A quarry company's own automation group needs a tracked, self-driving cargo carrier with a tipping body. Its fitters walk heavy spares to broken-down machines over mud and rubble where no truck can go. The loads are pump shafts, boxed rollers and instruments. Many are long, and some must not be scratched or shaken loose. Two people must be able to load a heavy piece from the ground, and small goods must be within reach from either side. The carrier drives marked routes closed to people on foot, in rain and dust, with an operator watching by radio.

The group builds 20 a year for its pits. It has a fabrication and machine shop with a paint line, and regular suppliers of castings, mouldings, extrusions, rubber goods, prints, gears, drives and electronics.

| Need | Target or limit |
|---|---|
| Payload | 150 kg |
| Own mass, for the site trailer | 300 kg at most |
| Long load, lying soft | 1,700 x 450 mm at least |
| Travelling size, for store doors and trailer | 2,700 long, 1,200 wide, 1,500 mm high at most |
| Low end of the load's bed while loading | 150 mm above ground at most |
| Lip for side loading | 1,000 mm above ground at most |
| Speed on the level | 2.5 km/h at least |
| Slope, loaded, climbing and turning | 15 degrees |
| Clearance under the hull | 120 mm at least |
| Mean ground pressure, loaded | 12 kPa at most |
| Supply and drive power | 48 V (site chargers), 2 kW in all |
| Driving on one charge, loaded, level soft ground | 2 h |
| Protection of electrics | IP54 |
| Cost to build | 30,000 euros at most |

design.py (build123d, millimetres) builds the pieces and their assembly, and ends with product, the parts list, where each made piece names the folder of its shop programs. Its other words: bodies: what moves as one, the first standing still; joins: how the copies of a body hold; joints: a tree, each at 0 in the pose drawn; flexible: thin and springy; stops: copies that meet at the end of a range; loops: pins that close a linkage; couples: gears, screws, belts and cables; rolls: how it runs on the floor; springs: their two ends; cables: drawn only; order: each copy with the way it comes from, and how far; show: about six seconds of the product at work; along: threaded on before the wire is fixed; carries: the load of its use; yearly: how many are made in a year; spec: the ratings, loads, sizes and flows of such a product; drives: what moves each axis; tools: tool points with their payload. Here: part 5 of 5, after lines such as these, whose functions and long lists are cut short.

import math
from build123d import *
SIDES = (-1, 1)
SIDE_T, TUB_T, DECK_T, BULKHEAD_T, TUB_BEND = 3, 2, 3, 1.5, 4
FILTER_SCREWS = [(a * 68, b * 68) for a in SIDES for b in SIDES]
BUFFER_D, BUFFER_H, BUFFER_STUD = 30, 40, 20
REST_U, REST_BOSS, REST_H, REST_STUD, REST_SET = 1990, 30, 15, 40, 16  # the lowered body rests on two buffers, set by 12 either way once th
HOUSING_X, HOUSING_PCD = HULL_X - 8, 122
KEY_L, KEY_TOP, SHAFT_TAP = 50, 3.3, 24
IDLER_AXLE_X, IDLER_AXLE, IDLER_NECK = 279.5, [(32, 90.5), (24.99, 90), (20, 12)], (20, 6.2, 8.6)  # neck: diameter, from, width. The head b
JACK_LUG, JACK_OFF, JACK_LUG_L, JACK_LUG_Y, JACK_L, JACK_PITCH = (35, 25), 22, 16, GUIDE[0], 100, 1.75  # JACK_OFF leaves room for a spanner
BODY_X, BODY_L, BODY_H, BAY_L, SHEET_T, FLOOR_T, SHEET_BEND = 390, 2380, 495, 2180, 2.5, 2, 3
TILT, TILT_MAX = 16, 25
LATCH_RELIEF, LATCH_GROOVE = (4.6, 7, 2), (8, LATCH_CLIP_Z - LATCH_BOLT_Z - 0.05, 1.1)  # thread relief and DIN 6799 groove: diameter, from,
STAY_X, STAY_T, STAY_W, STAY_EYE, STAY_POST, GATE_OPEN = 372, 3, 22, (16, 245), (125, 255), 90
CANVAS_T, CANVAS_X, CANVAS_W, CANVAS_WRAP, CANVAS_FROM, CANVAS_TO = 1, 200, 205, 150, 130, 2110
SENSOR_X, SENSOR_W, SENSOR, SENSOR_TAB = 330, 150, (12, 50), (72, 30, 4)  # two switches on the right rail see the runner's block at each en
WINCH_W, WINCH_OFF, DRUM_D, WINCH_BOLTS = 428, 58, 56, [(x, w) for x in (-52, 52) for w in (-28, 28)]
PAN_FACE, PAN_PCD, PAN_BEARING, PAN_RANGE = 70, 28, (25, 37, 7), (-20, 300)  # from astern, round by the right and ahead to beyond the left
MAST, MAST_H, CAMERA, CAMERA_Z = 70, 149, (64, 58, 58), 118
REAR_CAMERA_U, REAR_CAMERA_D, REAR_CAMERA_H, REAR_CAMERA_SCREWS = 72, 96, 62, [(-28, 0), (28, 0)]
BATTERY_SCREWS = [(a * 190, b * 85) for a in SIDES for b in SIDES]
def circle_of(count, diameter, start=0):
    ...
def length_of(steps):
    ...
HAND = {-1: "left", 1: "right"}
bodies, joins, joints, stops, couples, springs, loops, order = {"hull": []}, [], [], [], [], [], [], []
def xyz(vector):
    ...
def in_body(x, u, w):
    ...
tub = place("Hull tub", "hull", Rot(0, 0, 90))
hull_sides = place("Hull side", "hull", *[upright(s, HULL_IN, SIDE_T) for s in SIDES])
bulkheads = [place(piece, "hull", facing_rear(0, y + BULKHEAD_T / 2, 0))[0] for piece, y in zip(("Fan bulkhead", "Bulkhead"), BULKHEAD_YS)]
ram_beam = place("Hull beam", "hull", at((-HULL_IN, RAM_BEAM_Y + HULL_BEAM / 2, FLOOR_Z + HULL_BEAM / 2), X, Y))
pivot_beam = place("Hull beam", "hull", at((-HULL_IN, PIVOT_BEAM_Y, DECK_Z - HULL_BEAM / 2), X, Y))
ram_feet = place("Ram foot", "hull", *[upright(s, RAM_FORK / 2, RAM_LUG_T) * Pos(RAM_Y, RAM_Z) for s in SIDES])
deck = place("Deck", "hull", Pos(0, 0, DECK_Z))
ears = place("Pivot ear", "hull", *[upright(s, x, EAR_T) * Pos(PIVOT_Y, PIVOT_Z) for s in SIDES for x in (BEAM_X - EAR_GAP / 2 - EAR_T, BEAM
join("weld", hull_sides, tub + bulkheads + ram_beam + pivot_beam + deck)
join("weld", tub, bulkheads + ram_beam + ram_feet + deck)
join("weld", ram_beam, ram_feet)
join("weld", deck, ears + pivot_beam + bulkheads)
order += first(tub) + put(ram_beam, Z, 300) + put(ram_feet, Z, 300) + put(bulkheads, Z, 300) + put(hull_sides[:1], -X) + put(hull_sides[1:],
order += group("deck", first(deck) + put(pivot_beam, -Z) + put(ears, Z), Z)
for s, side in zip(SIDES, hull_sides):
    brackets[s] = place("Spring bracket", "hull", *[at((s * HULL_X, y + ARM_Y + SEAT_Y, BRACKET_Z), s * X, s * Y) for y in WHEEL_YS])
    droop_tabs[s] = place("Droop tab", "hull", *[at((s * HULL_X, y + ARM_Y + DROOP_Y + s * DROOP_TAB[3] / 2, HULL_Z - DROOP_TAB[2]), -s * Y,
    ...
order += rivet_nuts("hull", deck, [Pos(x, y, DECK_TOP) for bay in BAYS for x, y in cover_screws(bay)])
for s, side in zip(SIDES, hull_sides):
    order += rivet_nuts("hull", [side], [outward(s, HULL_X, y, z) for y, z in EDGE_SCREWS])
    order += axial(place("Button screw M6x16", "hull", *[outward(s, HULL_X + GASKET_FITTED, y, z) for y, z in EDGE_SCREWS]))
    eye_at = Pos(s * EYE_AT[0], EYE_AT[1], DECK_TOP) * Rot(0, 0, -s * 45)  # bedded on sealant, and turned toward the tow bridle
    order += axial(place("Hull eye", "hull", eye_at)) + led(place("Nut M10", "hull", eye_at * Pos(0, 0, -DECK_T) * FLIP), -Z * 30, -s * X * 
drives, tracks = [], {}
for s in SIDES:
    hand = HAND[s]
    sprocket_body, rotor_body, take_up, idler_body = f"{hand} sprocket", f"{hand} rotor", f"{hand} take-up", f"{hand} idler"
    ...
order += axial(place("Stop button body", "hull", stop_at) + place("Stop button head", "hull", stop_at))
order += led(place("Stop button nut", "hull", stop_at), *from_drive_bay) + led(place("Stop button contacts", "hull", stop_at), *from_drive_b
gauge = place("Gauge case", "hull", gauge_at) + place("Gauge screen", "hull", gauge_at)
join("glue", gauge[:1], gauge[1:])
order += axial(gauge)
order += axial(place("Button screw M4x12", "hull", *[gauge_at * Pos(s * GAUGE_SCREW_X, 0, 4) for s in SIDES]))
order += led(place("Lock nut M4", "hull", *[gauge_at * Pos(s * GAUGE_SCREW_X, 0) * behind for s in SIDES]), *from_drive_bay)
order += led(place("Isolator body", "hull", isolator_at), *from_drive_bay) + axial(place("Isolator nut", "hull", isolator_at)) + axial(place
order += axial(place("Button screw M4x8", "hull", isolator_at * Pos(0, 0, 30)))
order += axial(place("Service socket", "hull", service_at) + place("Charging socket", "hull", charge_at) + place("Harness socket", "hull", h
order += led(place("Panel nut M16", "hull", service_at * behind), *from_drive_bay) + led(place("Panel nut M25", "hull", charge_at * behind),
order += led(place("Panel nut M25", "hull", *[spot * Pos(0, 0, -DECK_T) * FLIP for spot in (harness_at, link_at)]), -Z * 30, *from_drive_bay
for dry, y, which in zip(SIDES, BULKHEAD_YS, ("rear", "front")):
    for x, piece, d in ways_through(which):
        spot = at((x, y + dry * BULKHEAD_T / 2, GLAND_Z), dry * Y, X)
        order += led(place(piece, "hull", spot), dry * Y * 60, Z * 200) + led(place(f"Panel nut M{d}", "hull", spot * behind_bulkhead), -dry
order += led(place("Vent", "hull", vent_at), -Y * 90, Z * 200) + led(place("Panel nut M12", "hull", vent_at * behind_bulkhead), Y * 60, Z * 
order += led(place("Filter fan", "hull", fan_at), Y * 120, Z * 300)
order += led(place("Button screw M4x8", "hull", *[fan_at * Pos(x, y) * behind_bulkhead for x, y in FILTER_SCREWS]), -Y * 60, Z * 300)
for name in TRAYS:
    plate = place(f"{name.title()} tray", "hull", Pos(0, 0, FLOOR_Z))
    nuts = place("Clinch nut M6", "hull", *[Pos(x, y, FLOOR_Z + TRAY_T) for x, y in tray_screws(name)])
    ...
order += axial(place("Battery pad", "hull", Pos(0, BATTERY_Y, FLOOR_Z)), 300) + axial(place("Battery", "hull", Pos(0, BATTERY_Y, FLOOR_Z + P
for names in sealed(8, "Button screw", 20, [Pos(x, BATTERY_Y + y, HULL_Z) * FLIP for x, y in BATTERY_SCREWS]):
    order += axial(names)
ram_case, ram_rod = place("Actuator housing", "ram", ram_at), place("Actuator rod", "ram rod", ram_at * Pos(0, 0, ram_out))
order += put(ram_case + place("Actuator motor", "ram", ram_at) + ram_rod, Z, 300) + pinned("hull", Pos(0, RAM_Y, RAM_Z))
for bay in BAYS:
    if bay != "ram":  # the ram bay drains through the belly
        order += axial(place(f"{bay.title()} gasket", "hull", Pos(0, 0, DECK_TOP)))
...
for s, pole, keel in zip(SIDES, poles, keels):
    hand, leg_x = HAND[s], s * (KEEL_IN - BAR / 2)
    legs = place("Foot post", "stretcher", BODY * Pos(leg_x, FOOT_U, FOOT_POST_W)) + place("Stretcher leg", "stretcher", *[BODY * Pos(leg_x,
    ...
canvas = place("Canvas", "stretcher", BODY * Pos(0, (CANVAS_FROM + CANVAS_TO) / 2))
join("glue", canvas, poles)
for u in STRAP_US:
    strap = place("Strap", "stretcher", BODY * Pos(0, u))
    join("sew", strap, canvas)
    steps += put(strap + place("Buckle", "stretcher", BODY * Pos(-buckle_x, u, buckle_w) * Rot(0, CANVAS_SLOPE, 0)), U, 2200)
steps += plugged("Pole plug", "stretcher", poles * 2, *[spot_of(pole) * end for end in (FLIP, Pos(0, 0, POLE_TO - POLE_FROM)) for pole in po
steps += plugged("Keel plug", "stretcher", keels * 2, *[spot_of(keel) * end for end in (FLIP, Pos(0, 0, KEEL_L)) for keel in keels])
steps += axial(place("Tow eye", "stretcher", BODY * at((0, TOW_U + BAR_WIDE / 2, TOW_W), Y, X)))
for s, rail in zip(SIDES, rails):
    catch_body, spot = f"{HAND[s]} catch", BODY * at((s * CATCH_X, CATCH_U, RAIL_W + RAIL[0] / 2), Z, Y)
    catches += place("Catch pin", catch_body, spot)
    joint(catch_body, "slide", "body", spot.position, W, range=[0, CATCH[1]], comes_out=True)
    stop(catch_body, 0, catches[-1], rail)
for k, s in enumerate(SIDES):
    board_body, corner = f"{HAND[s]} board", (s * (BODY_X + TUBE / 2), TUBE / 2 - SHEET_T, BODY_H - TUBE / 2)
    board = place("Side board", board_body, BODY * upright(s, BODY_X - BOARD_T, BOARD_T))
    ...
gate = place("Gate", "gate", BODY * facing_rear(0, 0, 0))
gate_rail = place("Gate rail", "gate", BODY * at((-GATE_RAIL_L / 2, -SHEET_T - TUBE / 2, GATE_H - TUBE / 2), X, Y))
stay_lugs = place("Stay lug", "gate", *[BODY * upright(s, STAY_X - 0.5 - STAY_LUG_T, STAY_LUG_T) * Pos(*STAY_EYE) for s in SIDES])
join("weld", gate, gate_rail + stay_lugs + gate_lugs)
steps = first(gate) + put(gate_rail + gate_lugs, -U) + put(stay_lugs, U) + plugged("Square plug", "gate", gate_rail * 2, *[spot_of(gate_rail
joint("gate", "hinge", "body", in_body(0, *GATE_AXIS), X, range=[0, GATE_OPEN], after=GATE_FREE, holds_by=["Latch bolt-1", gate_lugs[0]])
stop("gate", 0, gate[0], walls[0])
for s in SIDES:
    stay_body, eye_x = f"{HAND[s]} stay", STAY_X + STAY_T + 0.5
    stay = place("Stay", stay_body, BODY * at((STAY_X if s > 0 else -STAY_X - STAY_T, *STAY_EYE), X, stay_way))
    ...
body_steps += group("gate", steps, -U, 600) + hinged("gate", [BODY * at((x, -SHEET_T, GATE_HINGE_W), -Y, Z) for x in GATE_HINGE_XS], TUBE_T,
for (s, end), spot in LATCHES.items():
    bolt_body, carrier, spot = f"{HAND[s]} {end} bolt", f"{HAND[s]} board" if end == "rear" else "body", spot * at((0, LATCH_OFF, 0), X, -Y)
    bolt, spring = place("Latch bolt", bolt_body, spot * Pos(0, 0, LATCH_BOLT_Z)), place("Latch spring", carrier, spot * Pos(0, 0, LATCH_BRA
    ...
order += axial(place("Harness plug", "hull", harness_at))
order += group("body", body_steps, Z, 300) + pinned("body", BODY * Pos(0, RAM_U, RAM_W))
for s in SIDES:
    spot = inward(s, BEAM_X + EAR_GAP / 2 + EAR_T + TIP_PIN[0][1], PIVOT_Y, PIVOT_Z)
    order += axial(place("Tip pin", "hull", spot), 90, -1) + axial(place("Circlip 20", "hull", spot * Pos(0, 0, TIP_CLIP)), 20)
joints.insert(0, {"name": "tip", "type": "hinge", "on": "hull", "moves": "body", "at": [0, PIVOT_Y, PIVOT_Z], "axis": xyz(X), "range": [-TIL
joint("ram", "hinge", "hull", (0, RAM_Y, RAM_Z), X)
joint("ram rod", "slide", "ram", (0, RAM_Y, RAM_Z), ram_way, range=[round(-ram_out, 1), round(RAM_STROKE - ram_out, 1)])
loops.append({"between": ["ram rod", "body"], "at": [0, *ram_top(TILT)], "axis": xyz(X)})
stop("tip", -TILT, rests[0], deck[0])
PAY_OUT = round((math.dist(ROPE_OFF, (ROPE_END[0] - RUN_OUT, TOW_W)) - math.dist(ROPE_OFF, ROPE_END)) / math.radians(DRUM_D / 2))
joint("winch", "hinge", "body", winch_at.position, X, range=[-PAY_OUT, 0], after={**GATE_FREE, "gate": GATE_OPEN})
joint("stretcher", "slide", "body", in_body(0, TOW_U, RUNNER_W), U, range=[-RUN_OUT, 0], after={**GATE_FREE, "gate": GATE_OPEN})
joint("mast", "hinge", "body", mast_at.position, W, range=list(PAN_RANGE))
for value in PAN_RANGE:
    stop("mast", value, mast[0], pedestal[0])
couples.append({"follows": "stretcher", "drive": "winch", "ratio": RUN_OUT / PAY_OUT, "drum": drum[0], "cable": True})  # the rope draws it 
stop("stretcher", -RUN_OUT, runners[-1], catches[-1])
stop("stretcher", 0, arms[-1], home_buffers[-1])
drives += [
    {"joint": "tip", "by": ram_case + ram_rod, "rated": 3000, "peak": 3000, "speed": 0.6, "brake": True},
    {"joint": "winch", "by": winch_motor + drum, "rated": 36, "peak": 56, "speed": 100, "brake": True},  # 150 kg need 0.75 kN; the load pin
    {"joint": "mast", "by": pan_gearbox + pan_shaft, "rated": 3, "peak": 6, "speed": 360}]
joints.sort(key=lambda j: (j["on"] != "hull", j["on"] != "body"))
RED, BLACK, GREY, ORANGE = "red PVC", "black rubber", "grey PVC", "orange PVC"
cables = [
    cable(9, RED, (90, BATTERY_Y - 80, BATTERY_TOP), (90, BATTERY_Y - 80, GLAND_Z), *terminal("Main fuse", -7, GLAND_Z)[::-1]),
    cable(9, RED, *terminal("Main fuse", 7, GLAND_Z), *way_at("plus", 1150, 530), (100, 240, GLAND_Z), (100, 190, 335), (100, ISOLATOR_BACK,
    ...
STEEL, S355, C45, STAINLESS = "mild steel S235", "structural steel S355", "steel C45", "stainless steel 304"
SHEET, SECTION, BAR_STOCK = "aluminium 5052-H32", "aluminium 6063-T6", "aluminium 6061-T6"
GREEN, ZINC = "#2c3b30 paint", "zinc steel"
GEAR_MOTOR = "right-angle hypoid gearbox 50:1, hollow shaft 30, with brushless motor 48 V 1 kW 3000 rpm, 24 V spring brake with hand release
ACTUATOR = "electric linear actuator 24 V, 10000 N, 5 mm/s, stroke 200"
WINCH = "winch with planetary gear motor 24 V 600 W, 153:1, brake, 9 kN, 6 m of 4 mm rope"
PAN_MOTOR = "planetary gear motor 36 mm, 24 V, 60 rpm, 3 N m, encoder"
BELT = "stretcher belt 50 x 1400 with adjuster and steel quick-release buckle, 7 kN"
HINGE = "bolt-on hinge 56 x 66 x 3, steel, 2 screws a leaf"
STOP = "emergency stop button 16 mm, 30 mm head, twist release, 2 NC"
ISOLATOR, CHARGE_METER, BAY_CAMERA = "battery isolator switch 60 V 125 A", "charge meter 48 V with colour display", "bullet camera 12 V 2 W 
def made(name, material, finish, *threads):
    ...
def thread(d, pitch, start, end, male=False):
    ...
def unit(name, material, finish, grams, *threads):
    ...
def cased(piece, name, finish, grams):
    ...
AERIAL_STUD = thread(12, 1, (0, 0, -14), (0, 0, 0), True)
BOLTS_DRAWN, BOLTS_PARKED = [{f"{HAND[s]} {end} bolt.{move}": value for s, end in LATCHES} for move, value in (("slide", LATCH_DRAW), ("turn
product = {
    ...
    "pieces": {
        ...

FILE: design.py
        **made("Control board", "FR4", "green"),
        **made("Bearing housing", BAR_STOCK, "black paint"),
        **made("Drive shaft", C45, "bright steel"),
        **made("Bearing sleeve", C45, "bright steel"),
        **made("Sprocket hub", C45, ZINC),
        **made("Hub cap", STEEL, ZINC),
        **made("Sprocket", "wear steel 450 HB", "black paint"),
        **made("Frame pin", C45, ZINC),
        **made("Swing arm", BAR_STOCK, "black paint"),
        **made("Wheel axle", C45, ZINC),
        **made("Wheel sleeve", BAR_STOCK, "aluminium"),
        **made("Spring seat", BAR_STOCK, "aluminium"),
        **made("Wheel spring", "spring steel", "black paint"),
        **made("Road wheel", "PA6", "black plastic"),
        **made("Top roller", "acetal (POM)", "black plastic"),
        **made("Idler hub", STEEL, "black paint"),
        **made("Idler disc", S355, "black paint"),
        **made("Idler rim", STEEL, "black paint"),
        **made("Idler axle", C45, ZINC, thread(12, JACK_PITCH, (0, 0, length_of(IDLER_AXLE)), (0, 0, length_of(IDLER_AXLE) - SHAFT_TAP))),
        **made("Idler sleeve", STEEL, ZINC),
        **made("Idler collar", C45, ZINC),
        **made("Side frame", S355, GREEN),
        **made("Plate spacer", STEEL, GREEN),
        **made("Side plate", SHEET, GREEN),
        **made("Floor", SHEET, GREEN),
        **made("Wall", SHEET, GREEN),
        **made("Beam", SECTION, GREEN),
        **made("Cross member", SECTION, GREEN),
        **made("Lift member", SECTION, GREEN),
        **made("Conduit", "PVC", "black plastic"),
        **made("Outrigger", SECTION, GREEN),
        **made("Sill", SECTION, GREEN),
        **made("Pivot sleeve", BAR_STOCK, GREEN),
        **made("Lift lug", SHEET, GREEN),
        **made("Rest boss", BAR_STOCK, GREEN),
        **made("Roller post", BAR_STOCK, GREEN),
        **made("Sheave lug", SHEET, GREEN),
        **made("Sheave", "PA6", "black plastic"),
        **made("Tip pin", C45, ZINC),
        **made("Ram pin", "alloy steel 42CrMo4", ZINC),
        **made("Head wall", SHEET, GREEN),
        **made("Nose", SHEET, GREEN),
        **made("Winch backing", SHEET, GREEN),
        **made("Hatch", SHEET, GREEN),
        **made("Lid", SHEET, GREEN),
        **made("Hatch gasket", "foam", "black foam"),
        **made("Lid gasket", "foam", "black foam"),
        **made("Fairlead", BAR_STOCK, "#b5222a paint"),
        **made("Pedestal", "PA12", "#23292b plastic"),
        **made("Mast", "PA12", "#66737a plastic"),
        **made("Side board", SHEET, GREEN),
        **made("Rim tube", SECTION, GREEN),
        **made("Board post", SECTION, GREEN),
        **made("Board rib", SECTION, GREEN),
        **made("Handle", STEEL, "black paint"),
        **made("Handle plate", SHEET, GREEN),
        **made("Rest block", "acetal (POM)", "black plastic"),
        **made("Gate", SHEET, GREEN),
        **made("Gate rail", SECTION, GREEN),
        **made("Stay lug", SHEET, GREEN),
        **made("Stay pad", BAR_STOCK, GREEN),
        **made("Stay", STAINLESS, "stainless steel"),
        **made("Latch bracket", SHEET, GREEN),
        **made("Latch lug", SECTION, GREEN),
        **made("Latch bolt", "stainless steel 303", "stainless steel", thread(6, 1, (0, 0, 0), (0, 0, LATCH_RELIEF[1]), True)),
        **made("Latch spring", STAINLESS, "stainless steel"),
        **made("Rail", SECTION, "aluminium"),
        **made("Rail stop", SHEET, "aluminium"),
        **made("Sensor tab", SHEET, "aluminium"),
        **made("Cross bar", BAR_STOCK, "aluminium"),
        **made("Tow bar", BAR_STOCK, "aluminium"),
        **made("Foot post", BAR_STOCK, "aluminium"),
        **made("Runner arm", BAR_STOCK, "aluminium"),
        **made("Runner block", BAR_STOCK, "aluminium"),
        **made("Stretcher leg", BAR_STOCK, "aluminium"),
        **made("Keel", BAR_STOCK, "aluminium"),
        **made("Pole", BAR_STOCK, "aluminium"),
        **made("Runner", "acetal (POM)", "black plastic"),
        **made("Tail roller", "acetal (POM)", "black plastic"),
        **made("Foot wheel", "PA6", "black plastic"),
        **made("Canvas", "fabric", "#4fa8e8 fabric"),
        "Track": unit("rubber track 180 x 72 x 55, steel-corded", "rubber", "#262524 rubber", 25000),
        "Gearbox case": unit(GEAR_MOTOR, "aluminium, steel and oil", "grey paint", 5100, *[thread(10, 1.5, (x, y, 0), (x, y, -18)) for x, y in circle_of(4, HOUSING_PCD, 45)]),
        "Gearbox output": unit(GEAR_MOTOR, "steel", "steel", 800),
        "Motor stator": unit(GEAR_MOTOR, "aluminium, steel and copper", "black paint", 3600),
        "Motor rotor": unit(GEAR_MOTOR, "steel and magnets", "steel", 1500),
        "Motor brake": unit(GEAR_MOTOR, "steel", "zinc steel", 900),
        "Motor encoder": unit(GEAR_MOTOR, "aluminium", "black plastic", 150),
        "Actuator housing": unit(ACTUATOR, "aluminium and zinc", "aluminium", 2025),
        "Actuator motor": unit(ACTUATOR, "steel", "black paint", 1190),
        "Actuator rod": unit(ACTUATOR, "stainless steel", "chrome", 1285),
        "Winch frame": unit(WINCH, "aluminium and steel", "black paint", 2300, *[thread(8, 1.25, (WINCH_OFF, y, z), (WINCH_OFF - 18, y, z)) for z, y in WINCH_BOLTS]),
        "Winch motor": unit(WINCH, "steel and copper", "#1b2233 paint", 2000),
        "Winch drum": unit(WINCH, "steel", ZINC, 1300),
        "Fixed leaf": unit(HINGE, "steel", "#3d4a40 paint", 55),
        "Moving leaf": unit(HINGE, "steel", "#3d4a40 paint", 45),
        "Motor driver": cased("Motor driver", "two-channel brushless motor driver 48 V 2 x 50 A, CAN", "black paint", 1200),
        "Contactor": cased("Contactor", "DC contactor 100 A with precharge, coil 24 V 6 W", "black plastic", 430),
        "Main fuse": cased("Main fuse", "fuse holder with 100 A 80 V fuse", "black plastic", 120),
        "Branch fuses": cased("Branch fuses", "fuse block 80 V with a 30 A and a 1 A fuse and a negative bar", "black plastic", 110),
        "Ram relay": cased("Ram relay", "reversing relay module 24 V 20 A", "blue plastic", 150),
        "Distributor": cased("Distributor", "fuse block 32 V 60 A with two feeds, fuses of 15, 15, 10 and 5 A, a negative bar and signal terminals", "black plastic", 130),
        "Converter 24 V": cased("Converter 24 V", "DC converter 48 to 24 V 30 A, fused", "aluminium", 1400),
        "Converter 12 V": cased("Converter 12 V", "DC converter 48 to 12 V 10 A, fused", "aluminium", 300),
        "Computer": cased("Computer", "fanless vehicle computer 12 V 40 W, CAN, USB", "black paint", 1500),
        "Navigation unit": cased("Navigation unit", "dual-antenna RTK receiver with inertial unit 12 V 3 W", "grey paint", 300),
        "Radio": cased("Radio", "data and video radio 12 V 8 W", "black paint", 250),

        "Winch relay": cased("Winch relay", "power relay 24 V 40 A, coil 24 V 2 W, on a terminal block", "black plastic", 150),
        "Winch driver": cased("Winch driver", "two-channel brushed motor driver 24 V 2 x 20 A with ramps and current limits, CAN, encoder and sensor inputs", "aluminium", 250),
        "Receiver": cased("Receiver", "remote control receiver 2.4 GHz 9 channels with failsafe, 5 V from USB", "black plastic", 15),
        "Battery": unit("LiFePO4 battery 48 V 50 Ah with protection and thermistor", "steel case", "blue paint", 22000, *[thread(8, 1.25, (x, y, 0), (x, y, 16)) for x, y in BATTERY_SCREWS]),
        "Stop button body": unit(STOP, "pa6", "black plastic", 5, thread(16, 1, (0, 0, -9.5), (0, 0, -0.5), True)),
        "Stop button head": unit(STOP, "pa6", "red plastic", 6),
        "Stop button nut": unit(STOP, "pa6", "grey plastic", 1.5, thread(16, 1, (0, 0, -5.9), (0, 0, -2))),
        "Stop button contacts": unit(STOP, "pa6", "grey plastic", 5),
        "Isolator body": unit(ISOLATOR, "pa6", "black plastic", 150, thread(22, 1.5, (0, 0, -TUB_T), (0, 0, 10), True), thread(4, 0.7, (0, 0, 28), (0, 0, 19))),
        "Isolator nut": unit(ISOLATOR, "brass", "nickel", 15, thread(22, 1.5, (0, 0, 0), (0, 0, 5))),
        "Isolator knob": unit(ISOLATOR, "pa6", "black plastic", 20),
        "Gauge case": unit(CHARGE_METER, "abs", "black plastic", 25),
        "Gauge screen": unit(CHARGE_METER, "glass", "#9fe8e0 plastic", 3),
        "Service socket": unit("panel socket M12 A, 5 pins, 60 V 4 A", "brass", "nickel", 20, thread(16, 1.5, (0, 0, -15), (0, 0, 0), True)),
        "Charging socket": unit("charging socket with cap, 2 poles, 60 V 20 A, IP67", "pa6", "black plastic", 40, thread(25, 1.5, (0, 0, -15), (0, 0, 0), True)),
        "Link socket": unit("keyed panel socket with a bridging cap, 4 poles, 60 V 25 A, IP67", "pa6", "black plastic", 45, thread(25, 1.5, (0, 0, -15), (0, 0, 0), True)),
        "Harness socket": unit("keyed panel socket for a screw coupling, 9 poles, 25 A, IP67", "pa6", "black plastic", 35, thread(25, 1.5, (0, 0, -15), (0, 0, 0), True), thread(26, 1.5, (0, 0, 6), (0, 0, 18), True)),
        "Harness plug": unit("keyed angled plug with a coupling ring, 9 poles, 25 A, IP67", "pa6", "black plastic", 55, thread(26, 1.5, (0, 0, 4), (0, 0, 20))),
        "Gland": unit("cable gland M25 x 1.5, cable 9 to 17 mm, nylon, IP68", "pa6", "black plastic", 19, thread(25, 1.5, (0, 0, -10), (0, 0, 0), True)),
        "Cable gland": unit("long-thread cable gland M20 x 1.5 for a 9 mm cable, nylon, IP68", "pa6", "black plastic", 11, thread(20, 1.5, (0, 0, -10), (0, 0, 0), True)),
        "Twin gland": unit("cable gland M25 x 1.5 with an insert for 2 x 5 mm, nylon, IP68", "pa6", "black plastic", 20, thread(25, 1.5, (0, 0, -10), (0, 0, 0), True)),
        "Small gland": unit("long-thread cable gland M16 x 1.5 for a 5 mm cable, nylon, IP68", "pa6", "black plastic", 7, thread(16, 1.5, (0, 0, -10), (0, 0, 0), True)),
        "Vent": unit("membrane vent plug M12 x 1, IP67", "pa6", "black plastic", 2, thread(12, 1, (0, 0, -10), (0, 0, 0), True)),
        "Filter fan": unit("filter fan 150 x 150, 24 V 7 W, 100 m3/h, IP54, with finger guard", "abs", "grey plastic", 480, *[thread(4, 0.7, (x, y, 0), (x, y, 8)) for x, y in FILTER_SCREWS]),
        "Outlet hood": unit("roof vent with rain hood and filter mat 150 x 150, IP54", "abs", "black plastic", 220, *[thread(4, 0.7, (x, y, 0), (x, y, 8)) for x, y in FILTER_SCREWS]),
        "Load pin": unit("load measuring pin 12 mm, 5 kN, with amplifier 5 V, IP67", "stainless steel", "stainless steel", 110),
        "End switch": unit("inductive proximity switch M12 x 1, 8 mm on all metals, 24 V, IP67", "brass", "nickel", 25, thread(12, 1, (0, 0, 1 - SENSOR[1]), (0, 0, -5), True)),
        "Index switch": unit("Hall switch in a 6 x 20 barrel, 5 V", "brass", "nickel", 4),
        "Index magnet": {"bought": "MAGNET 4x2"},
        "Strap": unit(BELT, "polyester webbing fabric", "#4fa8e8 fabric", 65),
        "Buckle": unit(BELT, "steel", "chrome", 70),
        "Panel nut M12": unit("lock nut M12 x 1", "brass", "nickel", 3, thread(12, 1, (0, 0, 0), (0, 0, 4))),
        "Panel nut M16": unit("lock nut M16 x 1.5", "brass", "nickel", 3, thread(16, 1.5, (0, 0, 0), (0, 0, 3))),
        "Panel nut M20": unit("lock nut M20 x 1.5", "pa6", "black plastic", 2, thread(20, 1.5, (0, 0, 0), (0, 0, 5))),
        "Panel nut M25": unit("lock nut M25 x 1.5", "pa6", "black plastic", 3, thread(25, 1.5, (0, 0, 0), (0, 0, 5))),
        "Antenna nut": unit("jam nut 5/8-11 UNC", "stainless steel", "stainless steel", 20, thread(15.875, 2.309, (0, 0, 0), (0, 0, 9.5))),
        "GNSS antenna": unit("GNSS survey antenna 150 mm, 5/8-11 stud, 5 V", "asa", "white plastic", 380, thread(15.875, 2.309, (0, 0, -18), (0, 0, 0), True)),
        "Whip aerial": unit("whip aerial 290 mm, M12 panel mount", "glass fibre", "#3a3d3e plastic", 70, AERIAL_STUD),
        "Stub aerial": unit("stub aerial 2.4 GHz, M12 panel mount", "abs", "black plastic", 40, AERIAL_STUD),
        "Bay camera post": unit(BAY_CAMERA, "stainless steel", "stainless steel", 60, AERIAL_STUD),
        "Bay camera": unit(BAY_CAMERA, "aluminium", "#2a2a30 paint", 160),
        "Mast camera": unit("day and night camera 12 V 4 W, IP67", "aluminium", "#1b1f28 paint", 260, *[thread(5, 0.8, (s * CAMERA[0] / 2, 0, 0), (s * (CAMERA[0] / 2 - 12), 0, 0)) for s in SIDES]),
        "Rear camera": unit("dome camera 12 V 3 W, IP67", "aluminium", "#14171d paint", 300, *[thread(4, 0.7, (x, y, 0), (x, y, 8)) for x, y in REAR_CAMERA_SCREWS]),
        "Pan gearbox": unit(PAN_MOTOR, "steel and zinc", "steel", 182, *[thread(3, 0.5, (x, y, 0), (x, y, -7)) for x, y in circle_of(4, PAN_PCD, 45)]),
        "Pan motor": unit(PAN_MOTOR, "zinc steel", "grey zinc steel", 227),
        "Pan shaft": unit(PAN_MOTOR, "steel C45", "steel", 11),
        "Buffer": unit("rubber buffer 30 x 40, one stud M8 x 20", "rubber", BLACK, 52, thread(8, 1.25, (0, 0, -BUFFER_STUD), (0, 0, 0), True)),
        "Rest buffer": unit("rubber buffer 30 x 15, one stud M8 x 40", "rubber", BLACK, 37, thread(8, 1.25, (0, 0, -REST_STUD), (0, 0, 0), True)),
        "Bush": unit("flanged composite bush 20 x 23 x 11.5, flange 30", "mild steel strip with sintered bronze and PTFE lining", "tin-plated steel", 12),
        "Shaft seal": unit("rotary shaft seal 50 x 72 x 8, type AS, nbr", "rubber", BLACK, 37),
        "O-ring": {"bought": "ORING 136x3"},
        "Drive bearing inner ring": unit("ball bearing 6207-2RS, 35 x 72 x 17", "bearing steel", "steel", 95),
        "Drive bearing outer ring": unit("ball bearing 6207-2RS, 35 x 72 x 17", "bearing steel", "steel", 195),
        "Wheel bearing inner ring": unit("ball bearing 6204-2RS, 20 x 47 x 14", "bearing steel", "steel", 35),
        "Wheel bearing outer ring": unit("ball bearing 6204-2RS, 20 x 47 x 14", "bearing steel", "steel", 70),
        "Idler bearing inner ring": unit("ball bearing 6205-2RS, 25 x 52 x 15", "bearing steel", "steel", 43),
        "Idler bearing outer ring": unit("ball bearing 6205-2RS, 25 x 52 x 15", "bearing steel", "steel", 85),
        "Pan bearing inner ring": {"bought": "BEARING 6805"},
        "Pan bearing outer ring": {"bought": "BEARING 6805"},
        "Key 8x7": unit("parallel key DIN6885 A 8 x 7 x 50, steel C45", "steel C45", "bright steel", 21),
        "Key 10x8": unit("parallel key DIN6885 A 10 x 8 x 50, steel C45", "steel C45", "bright steel", 30),
        "Circlip 12": {**unit("shaft circlip DIN 471 12 x 1, groove 11.5 x 1.1", "spring steel", "blackened spring steel", 0.5), "flexible": True},
        "Circlip 20": {**unit("shaft circlip DIN 471 20 x 1.2, groove 19 x 1.3", "spring steel", "blackened spring steel", 1.3), "flexible": True},
        "Latch clip": {"bought": "DIN6799 8"},
        "Latch knob": unit("ball knob DIN 319 C, 25 mm, M6", "bakelite", "black plastic", 10, thread(6, 1, (0, 0, 0), (0, 0, 11))),
        "Square plug": unit("ribbed tube plug 30 x 30, wall 2", "LDPE", "black plastic", 5),
        "Keel plug": unit("ribbed tube plug 30 x 40, wall 2", "LDPE", "black plastic", 6),
        "Pole plug": unit("ribbed tube plug 32, wall 2, domed", "LDPE", "light grey plastic", 6),
        "Tow eye": unit("eye bolt DIN 580 M8", "steel", ZINC, 60, thread(8, 1.25, (0, 0, -13), (0, 0, 0), True)),
        "Hull eye": unit("eye bolt DIN 580 M10", "steel", ZINC, 105, thread(10, 1.5, (0, 0, -17), (0, 0, 0), True)),
        "Catch pin": unit("ball lock pin 8 x 50, T handle, stainless, 28 kN double shear", STAINLESS, "stainless steel", 37),
        "Droop pin": unit("hardened dowel pin with extractor thread ISO 8735 10 m6 x 50", "hardened steel", "steel", 28),
        "Knob pin": unit("slotted spring pin ISO 8752 3 x 30, heavy duty", "spring steel", "blackened spring steel", 1),
        "Runner screw": unit("shoulder screw ISO7379 10 x 20, M8", "steel", "blackened steel", 27, thread(8, 1.25, (0, 0, -13), (0, 0, 0), True)),
        "Stay screw": unit("shoulder screw ISO7379 8 x 10, M6", "steel", "blackened steel", 11, thread(6, 1, (0, 0, -11), (0, 0, 0), True)),
        "Roller screw": unit("shoulder screw ISO7379 10 x 25, M8", "steel", "blackened steel", 30, thread(8, 1.25, (0, 0, -13), (0, 0, 0), True)),
        "Cap screw M3x8": {"bought": "ISO4762 M3x8"},
        "Cap screw M5x12": {"bought": "ISO4762 M5x12"},
        "Cap screw M6x20": {"bought": "ISO4762 M6x20"},
        "Cap screw M8x16": {"bought": "ISO4762 M8x16"},
        "Cap screw M8x25": {"bought": "ISO4762 M8x25"},
        "Cap screw M8x70": {"bought": "ISO4762 M8x70"},
        "Cap screw M10x25": {"bought": "ISO4762 M10x25"},
        "Cap screw M10x30": {"bought": "ISO4762 M10x30"},
        "Button screw M4x8": {"bought": "ISO7380 M4x8"},
        "Button screw M4x10": {"bought": "ISO7380 M4x10"},
        "Button screw M4x12": {"bought": "ISO7380 M4x12"},
        "Button screw M5x16": {"bought": "ISO7380 M5x16"},
        "Button screw M6x10": {"bought": "ISO7380 M6x10"},
        "Button screw M6x16": {"bought": "ISO7380 M6x16", "finish": ZINC},
        "Button screw M6x20": {"bought": "ISO7380 M6x20", "finish": ZINC},
        "Button screw M8x20": {"bought": "ISO7380 M8x20"},
        "Bolt M10x20": {"bought": "ISO4017 M10x20"},
        "Bolt M12x25": {"bought": "ISO4017 M12x25"},
        "Jack screw": {"bought": "ISO4017 M12x100"},
        "Lock washer": unit("wedge lock washer pair DIN 25201 M12", "steel", ZINC, 3),
        "Axle washer": unit("large washer ISO 7093 M12, 13 x 37 x 3, 300 HV", "steel", ZINC, 22),
        "Nut M10": {"bought": "ISO4032 M10"},
        "Thin nut M8": {"bought": "ISO4035 M8"},
        "Thin nut M12": {"bought": "ISO4035 M12"},
        "Lock nut M4": {"bought": "ISO10511 M4"},
        "Lock nut M6": {"bought": "ISO7040 M6"},
        "Lock nut M8": {"bought": "ISO7040 M8"},
        "Rail nut": {"bought": "ISO7040 M6", "finish": "blackened steel"},
        "Rivet nut": unit("blind rivet nut M6, spacer head 3.5 high, closed end, sheet 0.5-3, stainless", STAINLESS, "stainless steel", 8, thread(6, 1, (0, 0, -5), (0, 0, -15.5))),
        "Bonded seal M6": unit("bonded seal M6, 6.7 x 11 x 1, nitrile", "steel with a rubber lip", ZINC, 0.35),
        "Bonded seal M8": unit("bonded seal M8, 8.7 x 14 x 1, nitrile", "steel with a rubber lip", ZINC, 0.55),
        "Bonded seal M10": unit("bonded seal M10, 10.7 x 16 x 1.5, nitrile", "steel with a rubber lip", ZINC, 0.95),
        "Clinch nut M6": {"bought": "CLINCH M6"},
        "Standoff": {"bought": "STANDOFF M3x12"},
        "Insert": {"bought": "INSERT M4x8"},
    },
    "bodies": bodies,
    "joins": joins,
    "joints": joints,
    "stops": stops,
    "loops": loops,
    "couples": couples,
    "springs": springs,
    "drives": drives,
    "rolls": {"along": [0, 1, 0], "wheels": [[f"{HAND[s]} sprocket", f"Sprocket-{k + 1}"] for k, s in enumerate(SIDES)]},
    "tools": [{"on": "Canvas-1", "at": xyz(in_body(0, BAY_L / 2, CANVAS_W)), "payload_kg": 150}],
    "carries": [{"on": canvas, "newtons": 1500}],
    "cables": cables,
    "order": order,
    "show": [
        {"move": {"roll": 800, "mast": 180}, "seconds": 1.2},
        {"move": BOLTS_DRAWN, "seconds": 0.2},
        {"move": BOLTS_PARKED, "seconds": 0.2},
        {"move": {"gate": GATE_OPEN, "left board": 90, "right board": 90, "tip": TILT_MAX - TILT, "mast": 0}, "seconds": 1},
        {"move": {"winch": -PAY_OUT}, "seconds": 1.2},
        {"move": {"winch": 0}, "seconds": 1.2},
        {"move": {"gate": 0, "left board": 0, "right board": 0, "tip": -TILT}, "seconds": 1},
        {"move": dict.fromkeys(BOLTS_PARKED, 0), "seconds": 0.2},
        {"move": dict.fromkeys(BOLTS_DRAWN, 0), "seconds": 0.2},
        {"move": {"roll": 1600, "mast": 180}, "seconds": 1.2}],
    "spec": {"grams": 300000, "volts": 48, "watts": 2000, "ip": 54},
}
